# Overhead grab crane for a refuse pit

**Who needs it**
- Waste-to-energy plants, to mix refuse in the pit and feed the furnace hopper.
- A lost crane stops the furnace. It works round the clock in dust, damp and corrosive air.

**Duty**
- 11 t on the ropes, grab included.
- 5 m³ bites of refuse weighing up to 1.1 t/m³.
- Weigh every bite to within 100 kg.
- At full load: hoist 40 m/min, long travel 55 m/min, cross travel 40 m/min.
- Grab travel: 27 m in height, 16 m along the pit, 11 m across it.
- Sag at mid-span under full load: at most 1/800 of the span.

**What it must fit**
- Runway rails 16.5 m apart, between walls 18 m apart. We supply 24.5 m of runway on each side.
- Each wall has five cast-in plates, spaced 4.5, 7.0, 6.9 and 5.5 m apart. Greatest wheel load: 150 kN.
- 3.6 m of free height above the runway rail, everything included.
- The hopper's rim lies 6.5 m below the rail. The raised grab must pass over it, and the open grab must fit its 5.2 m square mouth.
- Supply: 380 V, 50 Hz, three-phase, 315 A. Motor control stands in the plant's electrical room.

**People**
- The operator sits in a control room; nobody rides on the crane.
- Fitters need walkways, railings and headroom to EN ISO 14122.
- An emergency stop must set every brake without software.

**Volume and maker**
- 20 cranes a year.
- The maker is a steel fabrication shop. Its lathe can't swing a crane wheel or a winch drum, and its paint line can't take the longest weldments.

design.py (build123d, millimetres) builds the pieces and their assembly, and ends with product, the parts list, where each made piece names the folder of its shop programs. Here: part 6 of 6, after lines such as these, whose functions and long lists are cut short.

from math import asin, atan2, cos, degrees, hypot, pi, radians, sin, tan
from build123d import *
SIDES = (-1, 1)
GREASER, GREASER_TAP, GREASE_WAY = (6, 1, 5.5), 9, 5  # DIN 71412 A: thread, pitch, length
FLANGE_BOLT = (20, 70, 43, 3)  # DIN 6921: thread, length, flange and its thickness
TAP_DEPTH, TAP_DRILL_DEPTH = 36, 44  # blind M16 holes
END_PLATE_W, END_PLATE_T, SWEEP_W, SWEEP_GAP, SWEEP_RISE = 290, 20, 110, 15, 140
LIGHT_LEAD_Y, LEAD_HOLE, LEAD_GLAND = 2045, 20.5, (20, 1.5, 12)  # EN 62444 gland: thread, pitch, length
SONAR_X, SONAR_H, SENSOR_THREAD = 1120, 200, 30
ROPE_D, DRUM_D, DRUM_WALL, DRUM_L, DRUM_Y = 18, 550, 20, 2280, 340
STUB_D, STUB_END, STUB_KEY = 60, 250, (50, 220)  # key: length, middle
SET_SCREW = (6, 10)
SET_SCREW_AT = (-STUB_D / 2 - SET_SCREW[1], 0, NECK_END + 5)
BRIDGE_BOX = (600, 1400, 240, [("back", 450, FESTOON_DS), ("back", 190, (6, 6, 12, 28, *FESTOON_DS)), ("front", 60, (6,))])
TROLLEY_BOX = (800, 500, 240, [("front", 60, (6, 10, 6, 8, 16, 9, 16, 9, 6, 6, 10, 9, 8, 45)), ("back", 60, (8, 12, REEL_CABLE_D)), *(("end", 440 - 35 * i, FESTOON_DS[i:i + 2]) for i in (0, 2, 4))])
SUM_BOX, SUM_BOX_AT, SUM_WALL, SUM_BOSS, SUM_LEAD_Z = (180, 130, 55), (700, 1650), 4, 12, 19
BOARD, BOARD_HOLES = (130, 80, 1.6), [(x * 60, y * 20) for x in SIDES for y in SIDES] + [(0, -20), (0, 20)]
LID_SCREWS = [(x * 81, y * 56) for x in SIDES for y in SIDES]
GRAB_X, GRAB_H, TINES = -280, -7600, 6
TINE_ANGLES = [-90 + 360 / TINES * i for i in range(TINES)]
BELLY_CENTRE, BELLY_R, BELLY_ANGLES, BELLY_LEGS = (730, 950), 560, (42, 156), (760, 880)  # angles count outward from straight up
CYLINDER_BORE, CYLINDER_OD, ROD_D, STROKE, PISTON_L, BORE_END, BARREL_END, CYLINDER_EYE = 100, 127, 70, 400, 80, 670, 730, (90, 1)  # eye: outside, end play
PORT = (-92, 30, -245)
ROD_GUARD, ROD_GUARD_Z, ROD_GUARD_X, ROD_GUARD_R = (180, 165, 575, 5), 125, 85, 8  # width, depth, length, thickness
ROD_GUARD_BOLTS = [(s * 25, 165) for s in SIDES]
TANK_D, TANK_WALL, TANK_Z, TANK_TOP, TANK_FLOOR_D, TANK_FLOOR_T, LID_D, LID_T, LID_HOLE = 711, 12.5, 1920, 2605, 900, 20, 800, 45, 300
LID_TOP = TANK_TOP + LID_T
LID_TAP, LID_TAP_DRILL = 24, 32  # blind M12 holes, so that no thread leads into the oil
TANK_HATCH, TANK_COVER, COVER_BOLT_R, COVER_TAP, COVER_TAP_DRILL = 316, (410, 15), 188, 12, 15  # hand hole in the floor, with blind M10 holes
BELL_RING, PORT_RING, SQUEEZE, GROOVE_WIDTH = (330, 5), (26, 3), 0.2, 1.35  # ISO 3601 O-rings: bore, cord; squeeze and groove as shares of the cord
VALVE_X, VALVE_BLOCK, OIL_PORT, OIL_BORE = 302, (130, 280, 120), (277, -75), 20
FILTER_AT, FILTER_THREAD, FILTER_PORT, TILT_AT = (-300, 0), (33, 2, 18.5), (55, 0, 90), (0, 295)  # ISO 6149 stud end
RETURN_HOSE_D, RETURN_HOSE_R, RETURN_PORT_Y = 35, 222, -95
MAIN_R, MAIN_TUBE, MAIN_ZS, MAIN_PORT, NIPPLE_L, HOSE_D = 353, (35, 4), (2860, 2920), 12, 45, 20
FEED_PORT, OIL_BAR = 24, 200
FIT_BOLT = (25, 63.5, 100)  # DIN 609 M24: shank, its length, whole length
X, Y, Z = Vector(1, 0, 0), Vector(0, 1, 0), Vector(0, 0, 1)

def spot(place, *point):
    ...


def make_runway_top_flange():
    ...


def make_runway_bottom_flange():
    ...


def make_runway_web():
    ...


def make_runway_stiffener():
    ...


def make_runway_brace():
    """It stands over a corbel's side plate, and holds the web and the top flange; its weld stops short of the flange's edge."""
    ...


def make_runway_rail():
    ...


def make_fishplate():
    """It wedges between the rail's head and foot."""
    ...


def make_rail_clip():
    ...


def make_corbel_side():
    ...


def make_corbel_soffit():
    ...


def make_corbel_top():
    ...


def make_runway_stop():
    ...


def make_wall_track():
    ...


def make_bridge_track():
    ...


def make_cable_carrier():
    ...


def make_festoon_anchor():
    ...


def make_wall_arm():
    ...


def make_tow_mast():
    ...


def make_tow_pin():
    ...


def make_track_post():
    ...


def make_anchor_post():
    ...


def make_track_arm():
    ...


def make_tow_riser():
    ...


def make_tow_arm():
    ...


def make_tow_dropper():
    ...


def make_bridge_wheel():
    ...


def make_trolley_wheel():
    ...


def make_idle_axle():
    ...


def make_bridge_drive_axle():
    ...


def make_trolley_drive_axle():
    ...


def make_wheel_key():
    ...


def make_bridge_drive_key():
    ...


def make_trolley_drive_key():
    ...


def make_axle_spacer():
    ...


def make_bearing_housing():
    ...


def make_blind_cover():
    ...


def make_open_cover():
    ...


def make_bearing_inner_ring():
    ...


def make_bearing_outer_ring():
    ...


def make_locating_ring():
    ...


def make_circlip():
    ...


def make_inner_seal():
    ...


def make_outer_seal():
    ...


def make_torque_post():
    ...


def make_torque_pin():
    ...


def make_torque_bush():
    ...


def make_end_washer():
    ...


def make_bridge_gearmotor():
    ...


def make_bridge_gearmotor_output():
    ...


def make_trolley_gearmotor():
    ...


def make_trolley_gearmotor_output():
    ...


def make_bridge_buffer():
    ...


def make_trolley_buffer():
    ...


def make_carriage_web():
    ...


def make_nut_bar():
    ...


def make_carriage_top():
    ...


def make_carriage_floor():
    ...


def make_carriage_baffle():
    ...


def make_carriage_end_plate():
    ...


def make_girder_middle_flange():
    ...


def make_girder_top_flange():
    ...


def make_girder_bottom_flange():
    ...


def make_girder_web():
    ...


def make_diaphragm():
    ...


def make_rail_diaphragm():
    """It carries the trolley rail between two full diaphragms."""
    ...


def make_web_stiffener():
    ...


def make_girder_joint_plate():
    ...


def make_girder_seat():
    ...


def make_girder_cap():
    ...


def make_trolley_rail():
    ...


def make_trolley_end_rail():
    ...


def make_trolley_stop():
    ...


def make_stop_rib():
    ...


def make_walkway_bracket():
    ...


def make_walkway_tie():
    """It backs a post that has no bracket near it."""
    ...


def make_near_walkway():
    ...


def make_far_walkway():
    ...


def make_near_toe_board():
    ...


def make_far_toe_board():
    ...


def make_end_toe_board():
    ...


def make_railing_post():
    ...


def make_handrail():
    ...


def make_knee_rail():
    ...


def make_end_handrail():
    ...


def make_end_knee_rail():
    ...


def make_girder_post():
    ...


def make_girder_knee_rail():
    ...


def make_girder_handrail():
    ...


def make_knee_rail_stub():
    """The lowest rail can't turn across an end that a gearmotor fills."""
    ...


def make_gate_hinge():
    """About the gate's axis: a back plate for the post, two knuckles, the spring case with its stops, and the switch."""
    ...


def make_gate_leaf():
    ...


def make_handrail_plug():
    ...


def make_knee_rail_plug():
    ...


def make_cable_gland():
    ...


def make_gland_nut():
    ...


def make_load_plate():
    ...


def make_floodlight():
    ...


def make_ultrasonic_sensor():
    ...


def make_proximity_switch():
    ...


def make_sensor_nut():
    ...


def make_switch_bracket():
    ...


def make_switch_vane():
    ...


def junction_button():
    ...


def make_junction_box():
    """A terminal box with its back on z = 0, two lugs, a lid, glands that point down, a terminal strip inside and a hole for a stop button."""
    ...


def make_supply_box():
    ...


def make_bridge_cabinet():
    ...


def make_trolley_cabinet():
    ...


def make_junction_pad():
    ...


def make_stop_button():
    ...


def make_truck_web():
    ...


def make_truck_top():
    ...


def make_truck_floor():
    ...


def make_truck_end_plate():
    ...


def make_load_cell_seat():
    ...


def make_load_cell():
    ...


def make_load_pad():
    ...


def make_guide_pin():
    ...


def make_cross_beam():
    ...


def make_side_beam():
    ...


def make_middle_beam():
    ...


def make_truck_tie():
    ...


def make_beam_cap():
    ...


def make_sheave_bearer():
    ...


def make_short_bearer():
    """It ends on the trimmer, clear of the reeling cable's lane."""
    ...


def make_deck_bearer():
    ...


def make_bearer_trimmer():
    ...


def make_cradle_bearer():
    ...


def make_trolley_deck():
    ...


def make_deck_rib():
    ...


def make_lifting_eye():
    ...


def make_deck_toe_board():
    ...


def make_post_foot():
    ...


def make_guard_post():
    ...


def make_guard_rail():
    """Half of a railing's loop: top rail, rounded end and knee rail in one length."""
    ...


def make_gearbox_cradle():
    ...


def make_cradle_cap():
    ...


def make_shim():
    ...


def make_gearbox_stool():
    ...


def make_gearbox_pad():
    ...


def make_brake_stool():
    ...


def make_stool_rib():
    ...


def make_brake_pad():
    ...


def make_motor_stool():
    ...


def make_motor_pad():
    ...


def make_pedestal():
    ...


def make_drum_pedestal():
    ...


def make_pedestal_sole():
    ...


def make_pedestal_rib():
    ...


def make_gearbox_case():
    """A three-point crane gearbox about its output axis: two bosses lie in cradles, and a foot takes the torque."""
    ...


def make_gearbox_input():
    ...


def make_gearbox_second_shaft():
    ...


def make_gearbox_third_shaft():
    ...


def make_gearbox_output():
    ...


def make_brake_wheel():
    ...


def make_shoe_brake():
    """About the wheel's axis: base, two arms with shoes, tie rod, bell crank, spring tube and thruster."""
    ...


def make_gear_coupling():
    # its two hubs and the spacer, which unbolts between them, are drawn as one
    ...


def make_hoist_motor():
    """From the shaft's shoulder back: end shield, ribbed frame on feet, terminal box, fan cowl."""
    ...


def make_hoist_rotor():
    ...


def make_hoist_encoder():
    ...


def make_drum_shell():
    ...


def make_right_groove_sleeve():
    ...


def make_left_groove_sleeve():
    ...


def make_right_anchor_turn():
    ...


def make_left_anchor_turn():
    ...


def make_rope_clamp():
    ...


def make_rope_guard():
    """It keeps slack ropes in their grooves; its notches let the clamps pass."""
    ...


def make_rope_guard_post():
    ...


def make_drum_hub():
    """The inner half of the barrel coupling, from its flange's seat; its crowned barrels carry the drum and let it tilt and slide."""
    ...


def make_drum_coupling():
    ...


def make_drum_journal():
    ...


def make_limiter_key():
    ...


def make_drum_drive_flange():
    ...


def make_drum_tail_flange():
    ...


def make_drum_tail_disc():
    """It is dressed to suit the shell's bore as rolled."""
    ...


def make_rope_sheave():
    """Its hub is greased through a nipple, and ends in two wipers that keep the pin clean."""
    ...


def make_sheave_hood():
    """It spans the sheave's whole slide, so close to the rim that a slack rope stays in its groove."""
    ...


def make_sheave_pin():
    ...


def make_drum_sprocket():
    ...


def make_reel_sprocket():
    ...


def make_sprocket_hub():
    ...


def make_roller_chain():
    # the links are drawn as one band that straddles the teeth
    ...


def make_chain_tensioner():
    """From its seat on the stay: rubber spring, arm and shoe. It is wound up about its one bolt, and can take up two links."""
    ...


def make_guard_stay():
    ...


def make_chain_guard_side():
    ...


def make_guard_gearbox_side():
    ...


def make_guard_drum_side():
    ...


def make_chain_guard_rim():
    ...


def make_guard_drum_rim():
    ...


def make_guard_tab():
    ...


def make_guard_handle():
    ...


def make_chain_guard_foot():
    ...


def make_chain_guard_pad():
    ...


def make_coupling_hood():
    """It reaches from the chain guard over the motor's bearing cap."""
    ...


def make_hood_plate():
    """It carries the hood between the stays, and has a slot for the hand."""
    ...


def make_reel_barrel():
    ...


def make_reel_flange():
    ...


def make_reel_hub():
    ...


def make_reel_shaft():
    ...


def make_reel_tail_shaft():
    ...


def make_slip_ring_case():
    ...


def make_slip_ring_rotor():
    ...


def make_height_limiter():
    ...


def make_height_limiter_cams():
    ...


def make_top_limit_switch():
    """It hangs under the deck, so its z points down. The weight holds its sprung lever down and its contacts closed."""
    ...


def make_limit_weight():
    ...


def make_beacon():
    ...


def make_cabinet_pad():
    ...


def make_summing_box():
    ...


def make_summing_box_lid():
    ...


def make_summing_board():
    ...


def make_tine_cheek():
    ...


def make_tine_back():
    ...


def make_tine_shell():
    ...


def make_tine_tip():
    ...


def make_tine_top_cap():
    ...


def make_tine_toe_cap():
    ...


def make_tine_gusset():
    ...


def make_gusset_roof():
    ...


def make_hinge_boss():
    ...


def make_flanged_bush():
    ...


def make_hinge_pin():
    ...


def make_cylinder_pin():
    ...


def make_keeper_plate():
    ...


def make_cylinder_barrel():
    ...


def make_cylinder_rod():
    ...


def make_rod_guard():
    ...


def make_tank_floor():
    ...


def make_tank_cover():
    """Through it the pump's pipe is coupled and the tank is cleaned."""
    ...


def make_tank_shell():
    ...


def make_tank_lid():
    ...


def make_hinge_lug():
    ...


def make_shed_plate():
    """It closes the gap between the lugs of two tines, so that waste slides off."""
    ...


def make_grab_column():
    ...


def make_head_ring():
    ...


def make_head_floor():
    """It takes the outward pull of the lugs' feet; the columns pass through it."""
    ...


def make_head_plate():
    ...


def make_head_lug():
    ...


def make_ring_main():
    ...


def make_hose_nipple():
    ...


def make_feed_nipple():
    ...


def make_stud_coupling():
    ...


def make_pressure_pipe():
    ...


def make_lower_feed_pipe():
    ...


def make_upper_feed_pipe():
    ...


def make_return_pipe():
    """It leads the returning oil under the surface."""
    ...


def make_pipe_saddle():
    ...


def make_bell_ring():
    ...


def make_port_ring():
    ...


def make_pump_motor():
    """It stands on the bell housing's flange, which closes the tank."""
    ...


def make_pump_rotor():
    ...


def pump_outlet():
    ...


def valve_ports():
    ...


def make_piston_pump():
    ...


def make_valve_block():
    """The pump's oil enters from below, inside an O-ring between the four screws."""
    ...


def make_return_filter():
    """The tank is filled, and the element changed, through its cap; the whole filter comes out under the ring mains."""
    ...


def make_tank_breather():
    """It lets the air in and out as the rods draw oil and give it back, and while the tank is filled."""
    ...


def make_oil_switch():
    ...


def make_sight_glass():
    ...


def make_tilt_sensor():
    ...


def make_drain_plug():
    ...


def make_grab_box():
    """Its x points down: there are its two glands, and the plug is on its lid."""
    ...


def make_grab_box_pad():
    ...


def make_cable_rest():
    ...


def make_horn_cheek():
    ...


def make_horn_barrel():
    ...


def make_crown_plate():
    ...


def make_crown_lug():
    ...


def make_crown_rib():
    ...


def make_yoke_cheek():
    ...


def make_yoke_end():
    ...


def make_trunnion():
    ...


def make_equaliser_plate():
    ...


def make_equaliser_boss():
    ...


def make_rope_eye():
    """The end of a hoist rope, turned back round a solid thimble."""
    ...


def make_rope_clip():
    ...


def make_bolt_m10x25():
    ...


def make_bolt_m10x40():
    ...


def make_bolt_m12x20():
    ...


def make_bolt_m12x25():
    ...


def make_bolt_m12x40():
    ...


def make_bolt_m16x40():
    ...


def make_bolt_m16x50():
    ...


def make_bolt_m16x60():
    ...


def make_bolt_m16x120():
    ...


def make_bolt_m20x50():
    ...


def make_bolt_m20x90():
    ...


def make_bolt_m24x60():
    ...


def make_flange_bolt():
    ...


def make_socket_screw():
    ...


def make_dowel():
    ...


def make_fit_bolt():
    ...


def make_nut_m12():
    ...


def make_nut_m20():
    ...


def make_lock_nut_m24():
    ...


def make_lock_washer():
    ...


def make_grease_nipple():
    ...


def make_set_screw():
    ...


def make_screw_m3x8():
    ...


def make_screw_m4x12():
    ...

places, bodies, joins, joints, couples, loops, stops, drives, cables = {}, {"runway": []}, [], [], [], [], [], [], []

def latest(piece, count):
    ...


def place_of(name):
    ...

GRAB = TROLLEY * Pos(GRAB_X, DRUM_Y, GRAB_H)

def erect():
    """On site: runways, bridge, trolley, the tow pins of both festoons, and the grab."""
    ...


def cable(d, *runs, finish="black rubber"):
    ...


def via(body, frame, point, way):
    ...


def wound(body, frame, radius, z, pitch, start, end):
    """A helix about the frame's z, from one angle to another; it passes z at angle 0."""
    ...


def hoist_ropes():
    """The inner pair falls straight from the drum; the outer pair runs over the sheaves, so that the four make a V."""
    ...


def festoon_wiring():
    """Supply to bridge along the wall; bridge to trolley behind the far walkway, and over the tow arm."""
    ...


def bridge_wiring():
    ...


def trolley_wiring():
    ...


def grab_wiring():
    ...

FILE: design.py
def hoses():
    """Valve to filter, and the ring mains to both ports of each cylinder."""
    level = LID_TOP + FILTER_PORT[2]
    valve = via("grab", GRAB, (VALVE_X - VALVE_BLOCK[0] / 2, RETURN_PORT_Y, level), (-2, -1, 0))
    cable(RETURN_HOSE_D, valve, wound("grab", GRAB, RETURN_HOSE_R, level, 0, -45, -135), via("grab", place_of("Return filter-1"), FILTER_PORT, -X))
    for s, z in zip(SIDES, MAIN_ZS):
        for i, angle in enumerate(TINE_ANGLES, 1):
            cable(HOSE_D, via("grab", GRAB * Rot(0, 0, angle), (MAIN_R + NIPPLE_L, 0, z), X), via(f"barrel {i}", place_of(f"Cylinder barrel-{i}"), (PORT[0], s * PORT[1], PORT[2]), Z))


def wire_up():
    hoist_ropes()
    festoon_wiring()
    bridge_wiring()
    trolley_wiring()
    grab_wiring()
    hoses()


# ---------------------------------------------------------------- bill of materials

YELLOW, RED, ORANGE, GREY, BLUE, SILVER, CREAM, DARK = (f"#{c} paint" for c in ("dca414", "a83c28", "d05a2c", "565b68", "14b4e6", "d8d4dc", "f2eecb", "2c3038"))
GRAB_BODIES = ("grab", "pump", "tine", "barrel", "ram", "yoke", "equaliser", "rope end")
S235, S355 = "mild steel S235", "structural steel S355"


def made(material, finish, *names):
    return {name: {"folder": name.lower().replace(" ", "_"), "material": material, "finish": finish} for name in names}


def bought(what, finish, kg, material="steel", **more):
    return {"bought": what, "finish": finish, "material": material, "grams": round(kg * 1000), **more}


def thread(male, d, pitch, start, end):
    return {"male": male, "d": d, "pitch": pitch, "from": start, "to": end}


def stud(d, pitch, length):
    return [thread(True, d, pitch, (0, 0, 0), (0, 0, -length))]


def bill_of_materials():
    bearing = "spherical roller bearing 22216 E, 80 x 140 x 33"
    bridge_drive = "gear motor 380 V 5.5 kW, parallel-shaft 35:1, hollow shaft 60, with brake and encoder"
    trolley_drive = "gear motor 380 V 2.2 kW, parallel-shaft 29:1, hollow shaft 40, with brake and encoder"
    gearbox = "three-stage helical crane gearbox 56:1, 57 kNm, three-point mounted"
    hoist_motor = "inverter-duty crane motor IEC 315 S, 380 V 110 kW 1480 rpm, with fan, encoder and overspeed switch"
    power_pack = "hydraulic power unit: motor 380 V 22 kW with axial piston pump, 60 L/min at 200 bar"
    cylinder = "hydraulic cylinder 100/70 x 400, 200 bar, with bushed eyes and check valve"
    slip_ring, limiter = "slip ring unit, 4 x 80 A and 8 x 10 A, 500 V", "geared cam limit switch, five cams, 24 V"
    gate = "self-closing safety gate EN ISO 14122-3, with spring hinge, end stops and hinge safety switch 24 V"
    barrel, top_limit = "barrel coupling for a rope drum, SEB 666 212, 53 kNm, bore 145", "weight-operated hoist limit switch, two NC contacts, 24 V"
    hub_hole = [thread(False, SET_SCREW[0], 1, SET_SCREW_AT, (-STUB_D / 2, *SET_SCREW_AT[1:]))]
    button_hole = lambda size: [thread(False, 22, 1.5, (0, 0, size[1]), (0, 0, size[1] - 10))]
    port = lambda mouth: thread(False, *FILTER_THREAD[:2], mouth.position, spot(mouth, 0, 0, -LID_TAP))
    return {
        **made(S355, GREY, "Runway top flange", "Runway bottom flange", "Runway web", "Runway stiffener", "Runway brace", "Runway stop", "Corbel top", "Corbel side", "Corbel soffit"),
        **made(S235, GREY, "Wall arm", "Switch vane"),
        **made(S355, YELLOW, "Carriage web", "Carriage top", "Carriage floor", "Carriage baffle", "Carriage end plate", "Nut bar", "Torque post", "Torque pin"),
        **made(S355, YELLOW, "Girder middle flange", "Girder top flange", "Girder bottom flange", "Girder web", "Girder joint plate", "Girder seat", "Girder cap", "Rail diaphragm", "Trolley stop", "Stop rib"),
        **made(S235, YELLOW, "Diaphragm", "Web stiffener", "Walkway bracket", "Walkway tie", "Near walkway", "Far walkway", "Near toe board", "Far toe board", "Railing post", "Handrail", "Knee rail"),
        **made(S235, YELLOW, "End toe board", "End handrail", "End knee rail", "Knee rail stub", "Girder post", "Girder knee rail", "Girder handrail", "Deck toe board"),
        **made(S235, YELLOW, "Tow mast", "Tow pin", "Tow riser", "Tow arm", "Tow dropper", "Track post", "Anchor post", "Track arm", "Switch bracket", "Junction pad", "Cabinet pad", "Post foot", "Guard post", "Guard rail", "Rope guard", "Rope guard post"),
        **made(S355, YELLOW, "Truck web", "Truck top", "Truck floor", "Truck end plate", "Truck tie", "Load cell seat", "Load pad", "Cross beam", "Side beam", "Middle beam", "Beam cap"),
        **made(S355, YELLOW, "Sheave bearer", "Short bearer", "Deck bearer", "Cradle bearer", "Bearer trimmer", "Sheave hood", "Chain guard pad", "Guard stay", "Stool rib"),
        **made(S355, YELLOW, "Trolley deck", "Deck rib", "Lifting eye", "Gearbox stool", "Gearbox pad", "Brake stool", "Brake pad", "Motor stool", "Motor pad", "Pedestal", "Drum pedestal", "Pedestal sole", "Pedestal rib"),
        **made(S355, CREAM, "Gearbox cradle"),
        **made(S355, BLUE, "Cradle cap"),
        **made(S355, SILVER, "Bearing housing", "Blind cover", "Open cover"),
        **made(S355, "steel", "Trolley rail", "Trolley end rail", "Axle spacer", "Guide pin", "Drum shell", "Drum journal", "Drum tail disc", "Sprocket hub", "Reel shaft", "Reel tail shaft"),
        **made("steel C45", "steel", "Drum sprocket", "Reel sprocket"),
        **made(S355, "#e04a38 paint", "Drum drive flange", "Drum tail flange", "Reel flange", "Reel hub", "Reel barrel", "Chain guard rim", "Chain guard side", "Chain guard foot", "Coupling hood"),
        **made(S235, "#e04a38 paint", "Guard drum rim", "Guard gearbox side", "Guard drum side", "Guard tab", "Guard handle", "Hood plate"),
        **made(S235, "zinc steel", "End washer", "Keeper plate"),
        **made(S355, "zinc steel", "Rope clamp"),
        **made("alloy steel 42CrMo4", "steel", "Bridge wheel", "Trolley wheel", "Idle axle", "Bridge drive axle", "Trolley drive axle", "Sheave pin", "Hinge pin", "Cylinder pin"),
        **made("cast steel", "steel", "Left groove sleeve", "Right groove sleeve"),
        **made(S355, RED, "Tine cheek", "Tine back", "Tine shell", "Tine top cap", "Tine toe cap", "Tine gusset", "Gusset roof", "Hinge boss", "Tank floor", "Tank cover", "Tank shell", "Hinge lug", "Shed plate"),
        **made(S235, RED, "Rod guard", "Cable rest", "Pipe saddle"),
        **made(S355, RED, "Ring main", "Lower feed pipe", "Upper feed pipe"),
        **made(S355, "steel", "Pressure pipe", "Return pipe"),
        **made("wear steel 450 HB", RED, "Tine tip"),
        **made(S355, ORANGE, "Tank lid", "Grab column", "Head plate", "Head ring", "Head floor", "Head lug", "Grab box pad", "Horn cheek", "Horn barrel"),
        **made(S355, ORANGE, "Crown plate", "Crown lug", "Crown rib", "Yoke cheek", "Yoke end", "Trunnion", "Equaliser plate", "Equaliser boss"),
        **made("phosphor bronze", "bronze", "Flanged bush"),
        **made("aluminium 5052-H32", "#dcdcdc paint", "Load plate"),
        **made("FR4", "green plastic", "Summing board"),
        "Runway rail": bought("crane rail P43, 43 kg/m", "blackened steel", 530),
        "Rail clip": bought("weld-on rail clip for P43", GREY, 0.9, S235),
        "Fishplate": bought("fishplate for P43, four holes", "blackened steel", 5.5),
        "Wall track": bought("festoon C-track 63 x 63 x 4, 26.2 m", GREY, 179, S235),
        "Bridge track": bought("festoon C-track 63 x 63 x 4, 14.9 m", YELLOW, 102, S235),
        "Cable carrier": bought("festoon cable trolley for C-track 63, saddle 280, with buffers", "zinc steel", 6),
        "Festoon anchor": bought("festoon end clamp for C-track 63, saddle 280, with buffers", "zinc steel", 6),
        "Bearing inner ring": bought(bearing, "steel", 1.3),
        "Bearing outer ring": bought(bearing, "steel", 0.8),
        "Locating ring": bought("bearing locating ring 140 x 3", "steel", 0.07),
        "Circlip": bought("circlip DIN 471 80 x 2.5", "blackened steel", 0.03, "spring steel", flexible=True),
        "Torque bush": bought("rubber bush bonded between steel sleeves, 40 x 75 x 68, 20 kN", "blackened steel", 0.9),
        "Inner seal": bought("shaft seal DIN 3760 95 x 120 x 12", "black rubber", 0.08, "rubber NBR"),
        "Outer seal": bought("shaft seal DIN 3760 70 x 90 x 10", "black rubber", 0.04, "rubber NBR"),
        "Wheel key": bought("parallel key DIN 6885 A 22 x 14 x 100", "steel", 0.23),
        "Bridge drive key": bought("parallel key DIN 6885 A 18 x 11 x 100", "steel", 0.15),
        "Trolley drive key": bought("parallel key DIN 6885 A 12 x 8 x 100", "steel", 0.07),
        "Limiter key": bought("parallel key DIN 6885 A 18 x 11 x 50", "steel", 0.07),
        "Bridge gearmotor": bought(bridge_drive, DARK, 150, "cast iron"),
        "Bridge gearmotor output": bought(bridge_drive, "steel", 25),
        "Trolley gearmotor": bought(trolley_drive, BLUE, 62, "cast iron"),
        "Trolley gearmotor output": bought(trolley_drive, "steel", 9),
        "Bridge buffer": bought("polyurethane crane buffer 200 x 150 with M20 stud", "#a03428 plastic", 4, "TPU", threads=stud(20, 2.5, END_PLATE_T)),
        "Trolley buffer": bought("polyurethane crane buffer 100 x 80 with M20 stud", "#a03428 plastic", 0.8, "TPU", threads=stud(20, 2.5, END_PLATE_T)),
        "Gate hinge": bought(gate, YELLOW, 3, S235),
        "Gate leaf": bought(gate, YELLOW, 6, S235),
        "Handrail plug": bought("ribbed end plug for tube 33.7 x 3.2", "#dca414 plastic", 0.01, "LDPE"),
        "Knee rail plug": bought("ribbed end plug for tube 26.9 x 2.6", "#dca414 plastic", 0.007, "LDPE"),
        "Cable gland": bought("cable gland M20 x 1.5 with strain relief, for 6 to 12 mm", "grey plastic", 0.012, "PA6", threads=stud(*LEAD_GLAND)),
        "Gland nut": bought("lock nut M20 x 1.5 for a cable gland", "grey plastic", 0.002, "PA6", threads=[thread(False, *LEAD_GLAND[:2], (0, 0, 0), (0, 0, 6))]),
        "Floodlight": bought("LED floodlight 220 V 200 W IP65 with yoke", "#e4e4dc paint", 11, "aluminium A380"),
        "Ultrasonic sensor": bought("ultrasonic distance sensor 24 V, M30", DARK, 0.6, "PBT-GF30", threads=stud(SENSOR_THREAD, 1.5, 50)),
        "Proximity switch": bought("photoelectric proximity switch 24 V, M30", "chrome", 0.2, threads=stud(SENSOR_THREAD, 1.5, 50)),
        "Sensor nut": bought("lock nut M30 x 1.5", "zinc steel", 0.04, threads=[thread(False, SENSOR_THREAD, 1.5, (0, 0, 0), (0, 0, 8))]),
        "Supply box": bought("supply cabinet IP55, 380 V, with lockable isolator switch, 315 A fuses and earth bar", GREY, 45),
        "Bridge cabinet": bought("terminal cabinet IP55 600 x 1400, 380 V 315 A", YELLOW, 70, threads=button_hole(BRIDGE_BOX)),
        "Trolley cabinet": bought("terminal cabinet IP55 800 x 500, 380 V 250 A", SILVER, 40, threads=button_hole(TROLLEY_BOX)),
        "Junction box": bought("terminal box IP65 220 x 340, 380 V 32 A", YELLOW, 6, threads=[thread(False, 22, 1.5, junction_button().position, spot(junction_button(), 0, 0, -10))]),
        "Grab box": bought("terminal box IP67 with keyed 63 A plug and socket", DARK, 5),
        "Stop button": bought("emergency stop button 22 mm, two NC contacts, 24 V", "red plastic", 0.1, "PA6", threads=stud(22, 1.5, 12)),
        "Beacon": bought("sounder beacon 24 V 20 W", "#f09858 plastic", 4, "PC"),
        "Load cell": bought("compression load cell 10 t, 350 ohm, 2 mV/V, with foot, rocker and hardened top cup", "blackened steel", 14),
        "Summing box": bought("die-cast box 180 x 130 x 55 IP66 with five glands", SILVER, 0.7, "aluminium A380", threads=[*(thread(False, 3, 0.5, (x, y, SUM_BOSS), (x, y, SUM_WALL)) for x, y in BOARD_HOLES), *(thread(False, 4, 0.7, (x, y, SUM_BOX[2]), (x, y, SUM_BOX[2] - 12)) for x, y in LID_SCREWS)]),
        "Summing box lid": bought("lid with gasket for die-cast box 180 x 130", SILVER, 0.25, "aluminium A380"),
        "Gearbox case": bought(gearbox, BLUE, 760),
        "Gearbox input": bought(gearbox, "steel", 22),
        "Gearbox second shaft": bought(gearbox, "steel", 60),
        "Gearbox third shaft": bought(gearbox, "steel", 150),
        "Gearbox output": bought(gearbox, "steel", 430),
        "Hoist motor": bought(hoist_motor, BLUE, 660, "cast iron"),
        "Hoist rotor": bought(hoist_motor, "steel", 290),
        "Hoist encoder": bought(hoist_motor, DARK, 3, "aluminium A380"),
        "Gear coupling": bought("spacer gear coupling 55/80, 2.5 kNm", "blackened steel", 65),
        "Drum coupling": bought(barrel, "blackened steel", 42),
        "Drum hub": bought(barrel, "blackened steel", 62),
        "Shim": bought("laminated machinery shim 90 x 60 x 3", "steel", 0.11),
        "Brake wheel": bought("brake drum DIN 15431 500 x 200, bore 55", SILVER, 100, "ductile iron"),
        "Shoe brake": bought("spring-applied shoe brake YWZ 500, 2,500 Nm, with thruster 380 V 330 W", SILVER, 210),
        "Rope sheave": bought("fleeting sheave 450 for 18 mm rope, with bronze bush 70, thrust faces, wipers and grease nipple", DARK, 45),
        "Roller chain": bought("roller chain ISO 606 16B-1, 222 links", "blackened steel", 15),
        "Chain tensioner": bought("rubber-sprung arm tensioner with polyethylene shoe for 16B, 800 N", DARK, 4, threads=[thread(False, 20, 2.5, (0, 0, 0), (0, 0, TAP_DEPTH))]),
        "Slip ring case": bought(slip_ring, "#eeeeea paint", 16),
        "Slip ring rotor": bought(slip_ring, "brass", 9, threads=hub_hole),
        "Height limiter": bought(limiter, ORANGE, 3),
        "Height limiter cams": bought(limiter, "steel", 1.5, threads=hub_hole),
        "Top limit switch": bought(top_limit, DARK, 2, "aluminium A380"),
        "Limit weight": bought(top_limit, DARK, 5, "cast iron"),
        "Rope eye": bought("eye of wire rope 18 mm 6x29Fi 1770 on a solid thimble DIN 3091 with spherical plain bush", "zinc steel", 4.5),
        **{f"{which} anchor turn": bought("drum end of wire rope 18 mm 6x29Fi 1770", "steel", 3) for which in ("Left", "Right")},
        "Rope clip": bought("wire rope clip EN 13411-5 for 18 mm", "zinc steel", 0.5),
        "Cylinder barrel": bought(cylinder, "#c4584a paint", 42),
        "Cylinder rod": bought(cylinder, "chrome", 32, threads=[thread(False, 12, 1.75, (ROD_GUARD_X, y, z), (ROD_GUARD_X - 24, y, z)) for y, z in ROD_GUARD_BOLTS]),
        "Pump motor": bought(power_pack, "#55585e paint", 150, "cast iron"),
        "Pump rotor": bought(power_pack, "steel", 60),
        "Piston pump": bought(power_pack, DARK, 35, "cast iron", threads=[port(pump_outlet())]),
        "Valve block": bought("valve block 200 bar: 4/3 solenoid valve 24 V, relief and check valves, pressure switch", "zinc steel", 36, threads=[port(mouth) for mouth in valve_ports()]),
        "Return filter": bought("return filter with bonded seal, 150 L/min, M33 x 2", RED, 3, threads=stud(*FILTER_THREAD)),
        "Tank breather": bought("tank breather with air filter and splash baffle, 150 L/min, M33 x 2 with bonded seal", "zinc steel", 0.4, threads=stud(*FILTER_THREAD)),
        "Tilt sensor": bought("tilt sensor 24 V with M12 stud", DARK, 0.4, threads=stud(12, 1.75, 16)),
        "Drain plug": bought("magnetic drain plug M20 with sealing ring", "zinc steel", 0.12, threads=stud(20, 2.5, TANK_COVER[1])),
        "Hose nipple": bought("weld nipple ISO 8434-1 14S", "steel", 0.07, S235),
        "Feed nipple": bought("weld coupling ISO 8434-1 25S, with cutting ring and nut", "steel", 0.3, S235),
        "Stud coupling": bought("stud coupling ISO 8434-1 25S, M33 x 2, with soft seal, cutting ring and nut", "zinc steel", 0.45, threads=stud(*FILTER_THREAD)),
        "Oil switch": bought("oil level and temperature switch 24 V, M33 x 2 with bonded seal", DARK, 0.5, threads=stud(*FILTER_THREAD)),
        "Sight glass": bought("oil sight glass M33 x 2 with seal", "brass", 0.1, threads=stud(*FILTER_THREAD[:2], TANK_WALL)),
        **{f"Bolt {size}": {"bought": f"ISO4017 {size}"} for size in ("M10x25", "M10x40", "M12x20", "M12x25", "M12x40", "M16x40", "M16x50", "M16x60", "M16x120", "M20x50", "M20x90", "M24x60")},
        "Fit bolt": bought("fit bolt DIN 609 M24 x 100, grade 8.8", "zinc steel", 0.5, threads=[thread(True, 24, 3, (0, 0, -FIT_BOLT[1]), (0, 0, -FIT_BOLT[2]))]),
        "Lock washer": bought("pair of wedge lock washers DIN 25201 M16", "zinc steel", 0.007),
        "Grease nipple": bought("grease nipple DIN 71412 A M6", "zinc steel", 0.003, threads=stud(*GREASER)),
        **{name: {"bought": f"ORING {bore}x{cord}", "material": "rubber NBR"} for name, (bore, cord) in (("Bell ring", BELL_RING), ("Port ring", PORT_RING))},
        "Set screw": {"bought": "ISO4026 M6x10"},
        **{f"Nut {size}": {"bought": f"ISO4032 {size}"} for size in ("M12", "M20")},
        "Dowel": {"bought": "ISO2338 25x40"},
        "Socket screw": {"bought": "ISO4762 M12x140"},
        "Flange bolt": bought("hexagon flange bolt DIN 6921 M20 x 70, grade 10.9", "zinc steel", 0.26, threads=stud(FLANGE_BOLT[0], 2.5, FLANGE_BOLT[1])),
        "Lock nut M24": {"bought": "ISO7040 M24"},
        **{f"Screw {size}": {"bought": f"ISO7045 {size}"} for size in ("M3x8", "M4x12")},
    }


def copies(piece, shape):
    return [place * shape for place in places[piece]]


def rams(stroke):
    return {f"ram {i + 1}": stroke for i in range(TINES)}


def oil_flows():
    """From the pump to the valve, and from each of the valve's ports to the last nipple of its ring main."""
    pump, _, *feeds = (place.position for place in places["Stud coupling"])
    ways = [(pump, spot(GRAB, *OIL_PORT, LID_TOP - 3), 18)]
    ways += [(feed, spot(nipple, 0, 0, NIPPLE_L - 3), 8) for feed, nipple in zip(feeds, places["Hose nipple"][TINES - 1::TINES])]
    return [{"of": "oil", "bar": OIL_BAR, "in": start, "out": end, "bore": bore} for start, end, bore in ways]


def paid_out(length):
    return {"drum": degrees(2 * length / DRUM_D)}


if __name__ == "__main__":
    order = erect()
    wire_up()
    assembly = Compound(children=[
        *copies("Corbel top", make_corbel_top()),  # Corbel top
        *copies("Corbel side", make_corbel_side()),  # Corbel side
        *copies("Corbel soffit", make_corbel_soffit()),  # Corbel soffit
        *copies("Runway bottom flange", make_runway_bottom_flange()),  # Runway bottom flange
        *copies("Runway web", make_runway_web()),  # Runway web
        *copies("Runway top flange", make_runway_top_flange()),  # Runway top flange
        *copies("Runway stiffener", make_runway_stiffener()),  # Runway stiffener
        *copies("Runway brace", make_runway_brace()),  # Runway brace
        *copies("Runway rail", make_runway_rail()),  # Runway rail
        *copies("Fishplate", make_fishplate()),  # Fishplate
        *copies("Bolt M20x90", make_bolt_m20x90()),  # Bolt M20x90
        *copies("Nut M20", make_nut_m20()),  # Nut M20
        *copies("Rail clip", make_rail_clip()),  # Rail clip
        *copies("Runway stop", make_runway_stop()),  # Runway stop
        *copies("Switch vane", make_switch_vane()),  # Switch vane
        *copies("Wall track", make_wall_track()),  # Wall track
        *copies("Wall arm", make_wall_arm()),  # Wall arm
        *copies("Festoon anchor", make_festoon_anchor()),  # Festoon anchor
        *copies("Cable carrier", make_cable_carrier()),  # Cable carrier
        *copies("Supply box", make_supply_box()),  # Supply box
        *copies("Girder middle flange", make_girder_middle_flange()),  # Girder middle flange
        *copies("Girder top flange", make_girder_top_flange()),  # Girder top flange
        *copies("Diaphragm", make_diaphragm()),  # Diaphragm
        *copies("Rail diaphragm", make_rail_diaphragm()),  # Rail diaphragm
        *copies("Girder web", make_girder_web()),  # Girder web
        *copies("Web stiffener", make_web_stiffener()),  # Web stiffener
        *copies("Girder bottom flange", make_girder_bottom_flange()),  # Girder bottom flange
        *copies("Trolley rail", make_trolley_rail()),  # Trolley rail
        *copies("Trolley end rail", make_trolley_end_rail()),  # Trolley end rail
        *copies("Girder seat", make_girder_seat()),  # Girder seat
        *copies("Girder joint plate", make_girder_joint_plate()),  # Girder joint plate
        *copies("Girder cap", make_girder_cap()),  # Girder cap
        *copies("Trolley stop", make_trolley_stop()),  # Trolley stop
        *copies("Stop rib", make_stop_rib()),  # Stop rib
        *copies("Walkway bracket", make_walkway_bracket()),  # Walkway bracket
        *copies("Near walkway", make_near_walkway()),  # Near walkway
        *copies("Walkway tie", make_walkway_tie()),  # Walkway tie
        *copies("Near toe board", make_near_toe_board()),  # Near toe board
        *copies("End toe board", make_end_toe_board()),  # End toe board
        *copies("Railing post", make_railing_post()),  # Railing post
        *copies("Knee rail", make_knee_rail()),  # Knee rail
        *copies("Handrail", make_handrail()),  # Handrail
        *copies("Knee rail stub", make_knee_rail_stub()),  # Knee rail stub
        *copies("End knee rail", make_end_knee_rail()),  # End knee rail
        *copies("End handrail", make_end_handrail()),  # End handrail
        *copies("Junction pad", make_junction_pad()),  # Junction pad
        *copies("Junction box", make_junction_box()),  # Junction box
        *copies("Bolt M12x20", make_bolt_m12x20()),  # Bolt M12x20
        *copies("Stop button", make_stop_button()),  # Stop button
        *copies("Cable gland", make_cable_gland()),  # Cable gland
        *copies("Gland nut", make_gland_nut()),  # Gland nut
        *copies("Load plate", make_load_plate()),  # Load plate
        *copies("Bolt M12x25", make_bolt_m12x25()),  # Bolt M12x25
        *copies("Nut M12", make_nut_m12()),  # Nut M12
        *copies("Floodlight", make_floodlight()),  # Floodlight
        *copies("Ultrasonic sensor", make_ultrasonic_sensor()),  # Ultrasonic sensor
        *copies("Sensor nut", make_sensor_nut()),  # Sensor nut
        *copies("Gate hinge", make_gate_hinge()),  # Gate hinge
        *copies("Gate leaf", make_gate_leaf()),  # Gate leaf
        *copies("Knee rail plug", make_knee_rail_plug()),  # Knee rail plug
        *copies("Handrail plug", make_handrail_plug()),  # Handrail plug
        *copies("Girder post", make_girder_post()),  # Girder post
        *copies("Girder knee rail", make_girder_knee_rail()),  # Girder knee rail
        *copies("Girder handrail", make_girder_handrail()),  # Girder handrail
        *copies("Carriage web", make_carriage_web()),  # Carriage web
        *copies("Nut bar", make_nut_bar()),  # Nut bar
        *copies("Carriage top", make_carriage_top()),  # Carriage top
        *copies("Carriage baffle", make_carriage_baffle()),  # Carriage baffle
        *copies("Carriage floor", make_carriage_floor()),  # Carriage floor
        *copies("Torque pin", make_torque_pin()),  # Torque pin
        *copies("Switch bracket", make_switch_bracket()),  # Switch bracket
        *copies("Proximity switch", make_proximity_switch()),  # Proximity switch
        *copies("Bridge drive axle", make_bridge_drive_axle()),  # Bridge drive axle
        *copies("Wheel key", make_wheel_key()),  # Wheel key
        *copies("Bridge wheel", make_bridge_wheel()),  # Bridge wheel
        *copies("Axle spacer", make_axle_spacer()),  # Axle spacer
        *copies("Bearing housing", make_bearing_housing()),  # Bearing housing
        *copies("Inner seal", make_inner_seal()),  # Inner seal
        *copies("Locating ring", make_locating_ring()),  # Locating ring
        *copies("Bearing outer ring", make_bearing_outer_ring()),  # Bearing outer ring
        *copies("Bearing inner ring", make_bearing_inner_ring()),  # Bearing inner ring
        *copies("Circlip", make_circlip()),  # Circlip
        *copies("Open cover", make_open_cover()),  # Open cover
        *copies("Outer seal", make_outer_seal()),  # Outer seal
        *copies("Bolt M16x50", make_bolt_m16x50()),  # Bolt M16x50
        *copies("Grease nipple", make_grease_nipple()),  # Grease nipple
        *copies("Blind cover", make_blind_cover()),  # Blind cover
        *copies("Bridge drive key", make_bridge_drive_key()),  # Bridge drive key
        *copies("Bridge gearmotor", make_bridge_gearmotor()),  # Bridge gearmotor
        *copies("Bridge gearmotor output", make_bridge_gearmotor_output()),  # Bridge gearmotor output
        *copies("End washer", make_end_washer()),  # End washer
        *copies("Lock washer", make_lock_washer()),  # Lock washer
        *copies("Bolt M16x40", make_bolt_m16x40()),  # Bolt M16x40
        *copies("Torque bush", make_torque_bush()),  # Torque bush
        *copies("Carriage end plate", make_carriage_end_plate()),  # Carriage end plate
        *copies("Bolt M10x40", make_bolt_m10x40()),  # Bolt M10x40
        *copies("Bridge buffer", make_bridge_buffer()),  # Bridge buffer
        *copies("Idle axle", make_idle_axle()),  # Idle axle
        *copies("Far walkway", make_far_walkway()),  # Far walkway
        *copies("Far toe board", make_far_toe_board()),  # Far toe board
        *copies("Anchor post", make_anchor_post()),  # Anchor post
        *copies("Track post", make_track_post()),  # Track post
        *copies("Track arm", make_track_arm()),  # Track arm
        *copies("Bridge track", make_bridge_track()),  # Bridge track
        *copies("Dowel", make_dowel()),  # Dowel
        *copies("Flange bolt", make_flange_bolt()),  # Flange bolt
        *copies("Tow mast", make_tow_mast()),  # Tow mast
        *copies("Bridge cabinet", make_bridge_cabinet()),  # Bridge cabinet
        *copies("Truck top", make_truck_top()),  # Truck top
        *copies("Truck web", make_truck_web()),  # Truck web
        *copies("Truck floor", make_truck_floor()),  # Truck floor
        *copies("Load cell seat", make_load_cell_seat()),  # Load cell seat
        *copies("Truck tie", make_truck_tie()),  # Truck tie
        *copies("Trolley drive axle", make_trolley_drive_axle()),  # Trolley drive axle
        *copies("Trolley wheel", make_trolley_wheel()),  # Trolley wheel
        *copies("Trolley drive key", make_trolley_drive_key()),  # Trolley drive key
        *copies("Trolley gearmotor", make_trolley_gearmotor()),  # Trolley gearmotor
        *copies("Trolley gearmotor output", make_trolley_gearmotor_output()),  # Trolley gearmotor output
        *copies("Truck end plate", make_truck_end_plate()),  # Truck end plate
        *copies("Trolley buffer", make_trolley_buffer()),  # Trolley buffer
        *copies("Load cell", make_load_cell()),  # Load cell
        *copies("Middle beam", make_middle_beam()),  # Middle beam
        *copies("Side beam", make_side_beam()),  # Side beam
        *copies("Cross beam", make_cross_beam()),  # Cross beam
        *copies("Beam cap", make_beam_cap()),  # Beam cap
        *copies("Deck rib", make_deck_rib()),  # Deck rib
        *copies("Sheave bearer", make_sheave_bearer()),  # Sheave bearer
        *copies("Deck bearer", make_deck_bearer()),  # Deck bearer
        *copies("Bearer trimmer", make_bearer_trimmer()),  # Bearer trimmer
        *copies("Short bearer", make_short_bearer()),  # Short bearer
        *copies("Sheave hood", make_sheave_hood()),  # Sheave hood
        *copies("Cradle bearer", make_cradle_bearer()),  # Cradle bearer
        *copies("Load pad", make_load_pad()),  # Load pad
        *copies("Guide pin", make_guide_pin()),  # Guide pin
        *copies("Trolley deck", make_trolley_deck()),  # Trolley deck
        *copies("Gearbox cradle", make_gearbox_cradle()),  # Gearbox cradle
        *copies("Gearbox stool", make_gearbox_stool()),  # Gearbox stool
        *copies("Gearbox pad", make_gearbox_pad()),  # Gearbox pad
        *copies("Brake stool", make_brake_stool()),  # Brake stool
        *copies("Brake pad", make_brake_pad()),  # Brake pad
        *copies("Stool rib", make_stool_rib()),  # Stool rib
        *copies("Motor stool", make_motor_stool()),  # Motor stool
        *copies("Motor pad", make_motor_pad()),  # Motor pad

        *copies("Pedestal sole", make_pedestal_sole()),  # Pedestal sole
        *copies("Drum pedestal", make_drum_pedestal()),  # Drum pedestal
        *copies("Pedestal", make_pedestal()),  # Pedestal
        *copies("Pedestal rib", make_pedestal_rib()),  # Pedestal rib
        *copies("Torque post", make_torque_post()),  # Torque post
        *copies("Post foot", make_post_foot()),  # Post foot
        *copies("Rope guard post", make_rope_guard_post()),  # Rope guard post
        *copies("Rope guard", make_rope_guard()),  # Rope guard
        *copies("Chain guard pad", make_chain_guard_pad()),  # Chain guard pad
        *copies("Guard stay", make_guard_stay()),  # Guard stay
        *copies("Cabinet pad", make_cabinet_pad()),  # Cabinet pad
        *copies("Guard post", make_guard_post()),  # Guard post
        *copies("Guard rail", make_guard_rail()),  # Guard rail
        *copies("Deck toe board", make_deck_toe_board()),  # Deck toe board
        *copies("Lifting eye", make_lifting_eye()),  # Lifting eye
        *copies("Tow riser", make_tow_riser()),  # Tow riser
        *copies("Tow arm", make_tow_arm()),  # Tow arm
        *copies("Tow dropper", make_tow_dropper()),  # Tow dropper
        *copies("Rope sheave", make_rope_sheave()),  # Rope sheave
        *copies("Sheave pin", make_sheave_pin()),  # Sheave pin
        *copies("Keeper plate", make_keeper_plate()),  # Keeper plate
        *copies("Top limit switch", make_top_limit_switch()),  # Top limit switch
        *copies("Limit weight", make_limit_weight()),  # Limit weight
        *copies("Shim", make_shim()),  # Shim
        *copies("Gearbox case", make_gearbox_case()),  # Gearbox case
        *copies("Gearbox input", make_gearbox_input()),  # Gearbox input
        *copies("Gearbox second shaft", make_gearbox_second_shaft()),  # Gearbox second shaft
        *copies("Gearbox third shaft", make_gearbox_third_shaft()),  # Gearbox third shaft
        *copies("Gearbox output", make_gearbox_output()),  # Gearbox output
        *copies("Drum shell", make_drum_shell()),  # Drum shell
        *copies("Drum drive flange", make_drum_drive_flange()),  # Drum drive flange
        *copies("Drum tail disc", make_drum_tail_disc()),  # Drum tail disc
        *copies("Drum journal", make_drum_journal()),  # Drum journal
        *copies("Drum tail flange", make_drum_tail_flange()),  # Drum tail flange
        *copies("Left groove sleeve", make_left_groove_sleeve()),  # Left groove sleeve
        *copies("Right groove sleeve", make_right_groove_sleeve()),  # Right groove sleeve
        *copies("Drum coupling", make_drum_coupling()),  # Drum coupling
        *copies("Drum hub", make_drum_hub()),  # Drum hub
        *copies("Drum sprocket", make_drum_sprocket()),  # Drum sprocket
        *copies("Left anchor turn", make_left_anchor_turn()),  # Left anchor turn
        *copies("Right anchor turn", make_right_anchor_turn()),  # Right anchor turn
        *copies("Rope clamp", make_rope_clamp()),  # Rope clamp
        *copies("Bolt M16x60", make_bolt_m16x60()),  # Bolt M16x60
        *copies("Bolt M20x50", make_bolt_m20x50()),  # Bolt M20x50
        *copies("Cradle cap", make_cradle_cap()),  # Cradle cap
        *copies("Bolt M16x120", make_bolt_m16x120()),  # Bolt M16x120
        *copies("Reel barrel", make_reel_barrel()),  # Reel barrel
        *copies("Reel flange", make_reel_flange()),  # Reel flange
        *copies("Reel hub", make_reel_hub()),  # Reel hub
        *copies("Reel shaft", make_reel_shaft()),  # Reel shaft
        *copies("Reel tail shaft", make_reel_tail_shaft()),  # Reel tail shaft
        *copies("Sprocket hub", make_sprocket_hub()),  # Sprocket hub
        *copies("Reel sprocket", make_reel_sprocket()),  # Reel sprocket
        *copies("Slip ring case", make_slip_ring_case()),  # Slip ring case
        *copies("Slip ring rotor", make_slip_ring_rotor()),  # Slip ring rotor
        *copies("Set screw", make_set_screw()),  # Set screw
        *copies("Limiter key", make_limiter_key()),  # Limiter key
        *copies("Height limiter", make_height_limiter()),  # Height limiter
        *copies("Height limiter cams", make_height_limiter_cams()),  # Height limiter cams
        *copies("Roller chain", make_roller_chain()),  # Roller chain
        *copies("Chain tensioner", make_chain_tensioner()),  # Chain tensioner
        *copies("Brake wheel", make_brake_wheel()),  # Brake wheel
        *copies("Shoe brake", make_shoe_brake()),  # Shoe brake
        *copies("Gear coupling", make_gear_coupling()),  # Gear coupling
        *copies("Hoist motor", make_hoist_motor()),  # Hoist motor
        *copies("Hoist rotor", make_hoist_rotor()),  # Hoist rotor
        *copies("Hoist encoder", make_hoist_encoder()),  # Hoist encoder
        *copies("Bolt M24x60", make_bolt_m24x60()),  # Bolt M24x60
        *copies("Guard drum rim", make_guard_drum_rim()),  # Guard drum rim
        *copies("Guard gearbox side", make_guard_gearbox_side()),  # Guard gearbox side
        *copies("Guard drum side", make_guard_drum_side()),  # Guard drum side
        *copies("Chain guard foot", make_chain_guard_foot()),  # Chain guard foot
        *copies("Guard tab", make_guard_tab()),  # Guard tab
        *copies("Guard handle", make_guard_handle()),  # Guard handle
        *copies("Chain guard rim", make_chain_guard_rim()),  # Chain guard rim
        *copies("Chain guard side", make_chain_guard_side()),  # Chain guard side
        *copies("Coupling hood", make_coupling_hood()),  # Coupling hood
        *copies("Hood plate", make_hood_plate()),  # Hood plate
        *copies("Trolley cabinet", make_trolley_cabinet()),  # Trolley cabinet
        *copies("Beacon", make_beacon()),  # Beacon
        *copies("Summing box", make_summing_box()),  # Summing box
        *copies("Summing board", make_summing_board()),  # Summing board
        *copies("Screw M3x8", make_screw_m3x8()),  # Screw M3x8
        *copies("Summing box lid", make_summing_box_lid()),  # Summing box lid
        *copies("Screw M4x12", make_screw_m4x12()),  # Screw M4x12
        *copies("Tow pin", make_tow_pin()),  # Tow pin
        *copies("Tank floor", make_tank_floor()),  # Tank floor
        *copies("Tank shell", make_tank_shell()),  # Tank shell
        *copies("Tank lid", make_tank_lid()),  # Tank lid
        *copies("Grab column", make_grab_column()),  # Grab column
        *copies("Return pipe", make_return_pipe()),  # Return pipe
        *copies("Hinge lug", make_hinge_lug()),  # Hinge lug
        *copies("Shed plate", make_shed_plate()),  # Shed plate
        *copies("Ring main", make_ring_main()),  # Ring main
        *copies("Feed nipple", make_feed_nipple()),  # Feed nipple
        *copies("Hose nipple", make_hose_nipple()),  # Hose nipple
        *copies("Pipe saddle", make_pipe_saddle()),  # Pipe saddle
        *copies("Head plate", make_head_plate()),  # Head plate
        *copies("Head ring", make_head_ring()),  # Head ring
        *copies("Head floor", make_head_floor()),  # Head floor
        *copies("Head lug", make_head_lug()),  # Head lug
        *copies("Grab box pad", make_grab_box_pad()),  # Grab box pad
        *copies("Cable rest", make_cable_rest()),  # Cable rest
        *copies("Horn cheek", make_horn_cheek()),  # Horn cheek
        *copies("Horn barrel", make_horn_barrel()),  # Horn barrel
        *copies("Bell ring", make_bell_ring()),  # Bell ring
        *copies("Pump motor", make_pump_motor()),  # Pump motor
        *copies("Pump rotor", make_pump_rotor()),  # Pump rotor
        *copies("Piston pump", make_piston_pump()),  # Piston pump
        *copies("Bolt M12x40", make_bolt_m12x40()),  # Bolt M12x40
        *copies("Stud coupling", make_stud_coupling()),  # Stud coupling
        *copies("Pressure pipe", make_pressure_pipe()),  # Pressure pipe
        *copies("Port ring", make_port_ring()),  # Port ring
        *copies("Valve block", make_valve_block()),  # Valve block
        *copies("Socket screw", make_socket_screw()),  # Socket screw
        *copies("Lower feed pipe", make_lower_feed_pipe()),  # Lower feed pipe
        *copies("Upper feed pipe", make_upper_feed_pipe()),  # Upper feed pipe
        *copies("Return filter", make_return_filter()),  # Return filter
        *copies("Tilt sensor", make_tilt_sensor()),  # Tilt sensor
        *copies("Tank breather", make_tank_breather()),  # Tank breather
        *copies("Oil switch", make_oil_switch()),  # Oil switch
        *copies("Sight glass", make_sight_glass()),  # Sight glass
        *copies("Tank cover", make_tank_cover()),  # Tank cover
        *copies("Bolt M10x25", make_bolt_m10x25()),  # Bolt M10x25
        *copies("Drain plug", make_drain_plug()),  # Drain plug
        *copies("Tine back", make_tine_back()),  # Tine back
        *copies("Tine cheek", make_tine_cheek()),  # Tine cheek
        *copies("Tine shell", make_tine_shell()),  # Tine shell
        *copies("Tine tip", make_tine_tip()),  # Tine tip
        *copies("Tine top cap", make_tine_top_cap()),  # Tine top cap
        *copies("Tine toe cap", make_tine_toe_cap()),  # Tine toe cap
        *copies("Tine gusset", make_tine_gusset()),  # Tine gusset
        *copies("Gusset roof", make_gusset_roof()),  # Gusset roof
        *copies("Hinge boss", make_hinge_boss()),  # Hinge boss
        *copies("Flanged bush", make_flanged_bush()),  # Flanged bush
        *copies("Hinge pin", make_hinge_pin()),  # Hinge pin
        *copies("Cylinder barrel", make_cylinder_barrel()),  # Cylinder barrel
        *copies("Cylinder rod", make_cylinder_rod()),  # Cylinder rod
        *copies("Cylinder pin", make_cylinder_pin()),  # Cylinder pin
        *copies("Rod guard", make_rod_guard()),  # Rod guard
        *copies("Grab box", make_grab_box()),  # Grab box
        *copies("Crown plate", make_crown_plate()),  # Crown plate
        *copies("Crown lug", make_crown_lug()),  # Crown lug
        *copies("Crown rib", make_crown_rib()),  # Crown rib
        *copies("Trunnion", make_trunnion()),  # Trunnion
        *copies("Yoke end", make_yoke_end()),  # Yoke end
        *copies("Yoke cheek", make_yoke_cheek()),  # Yoke cheek
        *copies("Equaliser boss", make_equaliser_boss()),  # Equaliser boss
        *copies("Equaliser plate", make_equaliser_plate()),  # Equaliser plate
        *copies("Rope eye", make_rope_eye()),  # Rope eye
        *copies("Fit bolt", make_fit_bolt()),  # Fit bolt
        *copies("Lock nut M24", make_lock_nut_m24()),  # Lock nut M24
        *copies("Rope clip", make_rope_clip()),  # Rope clip
    ])

    product = {
        "name": "11 t double-girder refuse crane with hydraulic orange peel grab",
        "yearly": 20,
        "pieces": bill_of_materials(),
        "bodies": bodies,
        # The welds are MAG fillets; flange splices and the bevels of the grab columns are filled flush, and those on the ring mains are TIG. Bolts in tapped holes are set in thread locker.
        "joins": joins,  # a plate is welded to every plate that it meets, but only its main seams are listed; hubs listed as pressed are shrunk on
        "joints": joints,
        "stops": stops,
        "loops": loops,
        "couples": couples,
        "drives": [  # each travel axis has two gearmotors on one inverter: one is named, and the rating is that of both
            {"joint": "bridge", "by": ["Bridge gearmotor-1", "Bridge gearmotor output-1"], "rated": 9600, "peak": 19000, "speed": 1083, "brake": True},
            {"joint": "trolley", "by": ["Trolley gearmotor-1", "Trolley gearmotor output-1"], "rated": 5000, "peak": 10000, "speed": 833, "brake": True},
            {"joint": "drum", "by": ["Hoist motor-1", "Hoist rotor-1"], "rated": 37000, "peak": 57000, "speed": 158, "brake": True},
            *drives,
        ],
        "tools": [{"on": "Tank floor-1", "at": spot(GRAB, 0, 0, BELLY_CENTRE[1]), "payload_kg": 6700}],
        # Supply. Contactors, inverters and PLC stand in the switch room, which is left out; all lines begin at the fused supply box, where they can be locked off.
        #   380 V three-phase 50 Hz, 315 A, with earth: hoist inverter 250 A, bridge inverter 32 A, trolley inverter 16 A, each with 150 % for a minute; pump starter 63 A, brake contactors 6 A
        #   220 V, 4 A, from the lighting transformer: floodlights
        #   24 V, 10 A, from the control supply: sensors, limit switches, encoders, solenoids, beacon, stop circuit
        #   10 V, 120 mA, from the weighing amplifier: load cells
        # Each festoon carries six cables: three hoist cores of 95 mm2 with earthed screens, pump 4 x 16 mm2, other power 3 x 6 + 14 x 2.5 mm2, and screened signal pairs.
        #   Hoist motor, 205 A: hoist inverter, both festoons, trolley cabinet, 45 mm lead; its encoder to that inverter, 9 mm lead
        #   Shoe brake's thruster, 1 A: hoist brake contactor, trolley cabinet, 12 mm lead
        #   Bridge gearmotors, 12 A each, and brakes: bridge inverter and brake contactor, bridge cabinet, junction boxes, 18 mm leads; encoders 9 mm
        #   Trolley gearmotors, 5 A each, and brakes: trolley inverter and brake contactor, trolley cabinet, 16 mm leads; encoders 9 mm
        #   Pump motor, 42 A: pump starter, trolley cabinet, slip ring, 36 mm reeling cable, grab box, 26 mm lead
        #   Valve solenoids, pressure switch, oil switch and tilt sensor: PLC outputs and inputs, the reeling cable's eight control cores, 10 and 6 mm leads
        #   Height limiter on the rope drum (slow and stop, up and down), travel switches and ultrasonic sensors: PLC inputs, 10 and 6 mm leads; beacon: PLC output, 8 mm lead
        #   Load cells: 6 mm leads to the summing board, and one from there to the weighing amplifier
        #   Stop circuit, hard-wired in series with the main contactor's coil, without the PLC; all drives drop out and all brakes close:
        #     stop buttons on both cabinets and both junction boxes; gate switches, 6 mm leads; top limit switch and overspeed switch, 8 mm leads; the limiter's last cam, at three dead turns
        #   Earth: a core in each power cable, and a wire from each cabinet to the stud on the end carriage or the lower trolley frame
        "cables": cables,  # ropes and hoses are listed here too; the cleats and ties that hold the cables aren't drawn
        "order": order,
        "show": [
            {"move": {**rams(STROKE), **paid_out(2500)}, "seconds": 1.5},
            {"move": rams(0), "seconds": 1.2},
            {"move": paid_out(-1200), "seconds": 1.2},
            {"move": {"trolley": 6500, "bridge": -6000}, "seconds": 2},
            {"move": rams(STROKE), "seconds": 1},
        ],
        "digs": [name for body, names in bodies.items() if body.startswith(GRAB_BODIES) for name in names],  # the grab goes down into the pit
        "stands": False,
        "mounted": [name for piece in ("Corbel side", "Corbel top", "Wall arm", "Supply box") for name in latest(piece, len(places[piece]))],  # they are fixed to plates cast into the wall
        "carries": [{"on": latest("Tine shell", TINES), "newtons": 66000}],  # 11 t less the 4.4 t of the grab with its oil, rounded up
        "spec": {
            "grams": 43_000_000,
            "volts": 380,
            "watts": 148_000,
            "loads": [{"in": main, "bar": OIL_BAR} for main in latest("Ring main", 2)],
            "flows": oil_flows(),
        },
    }
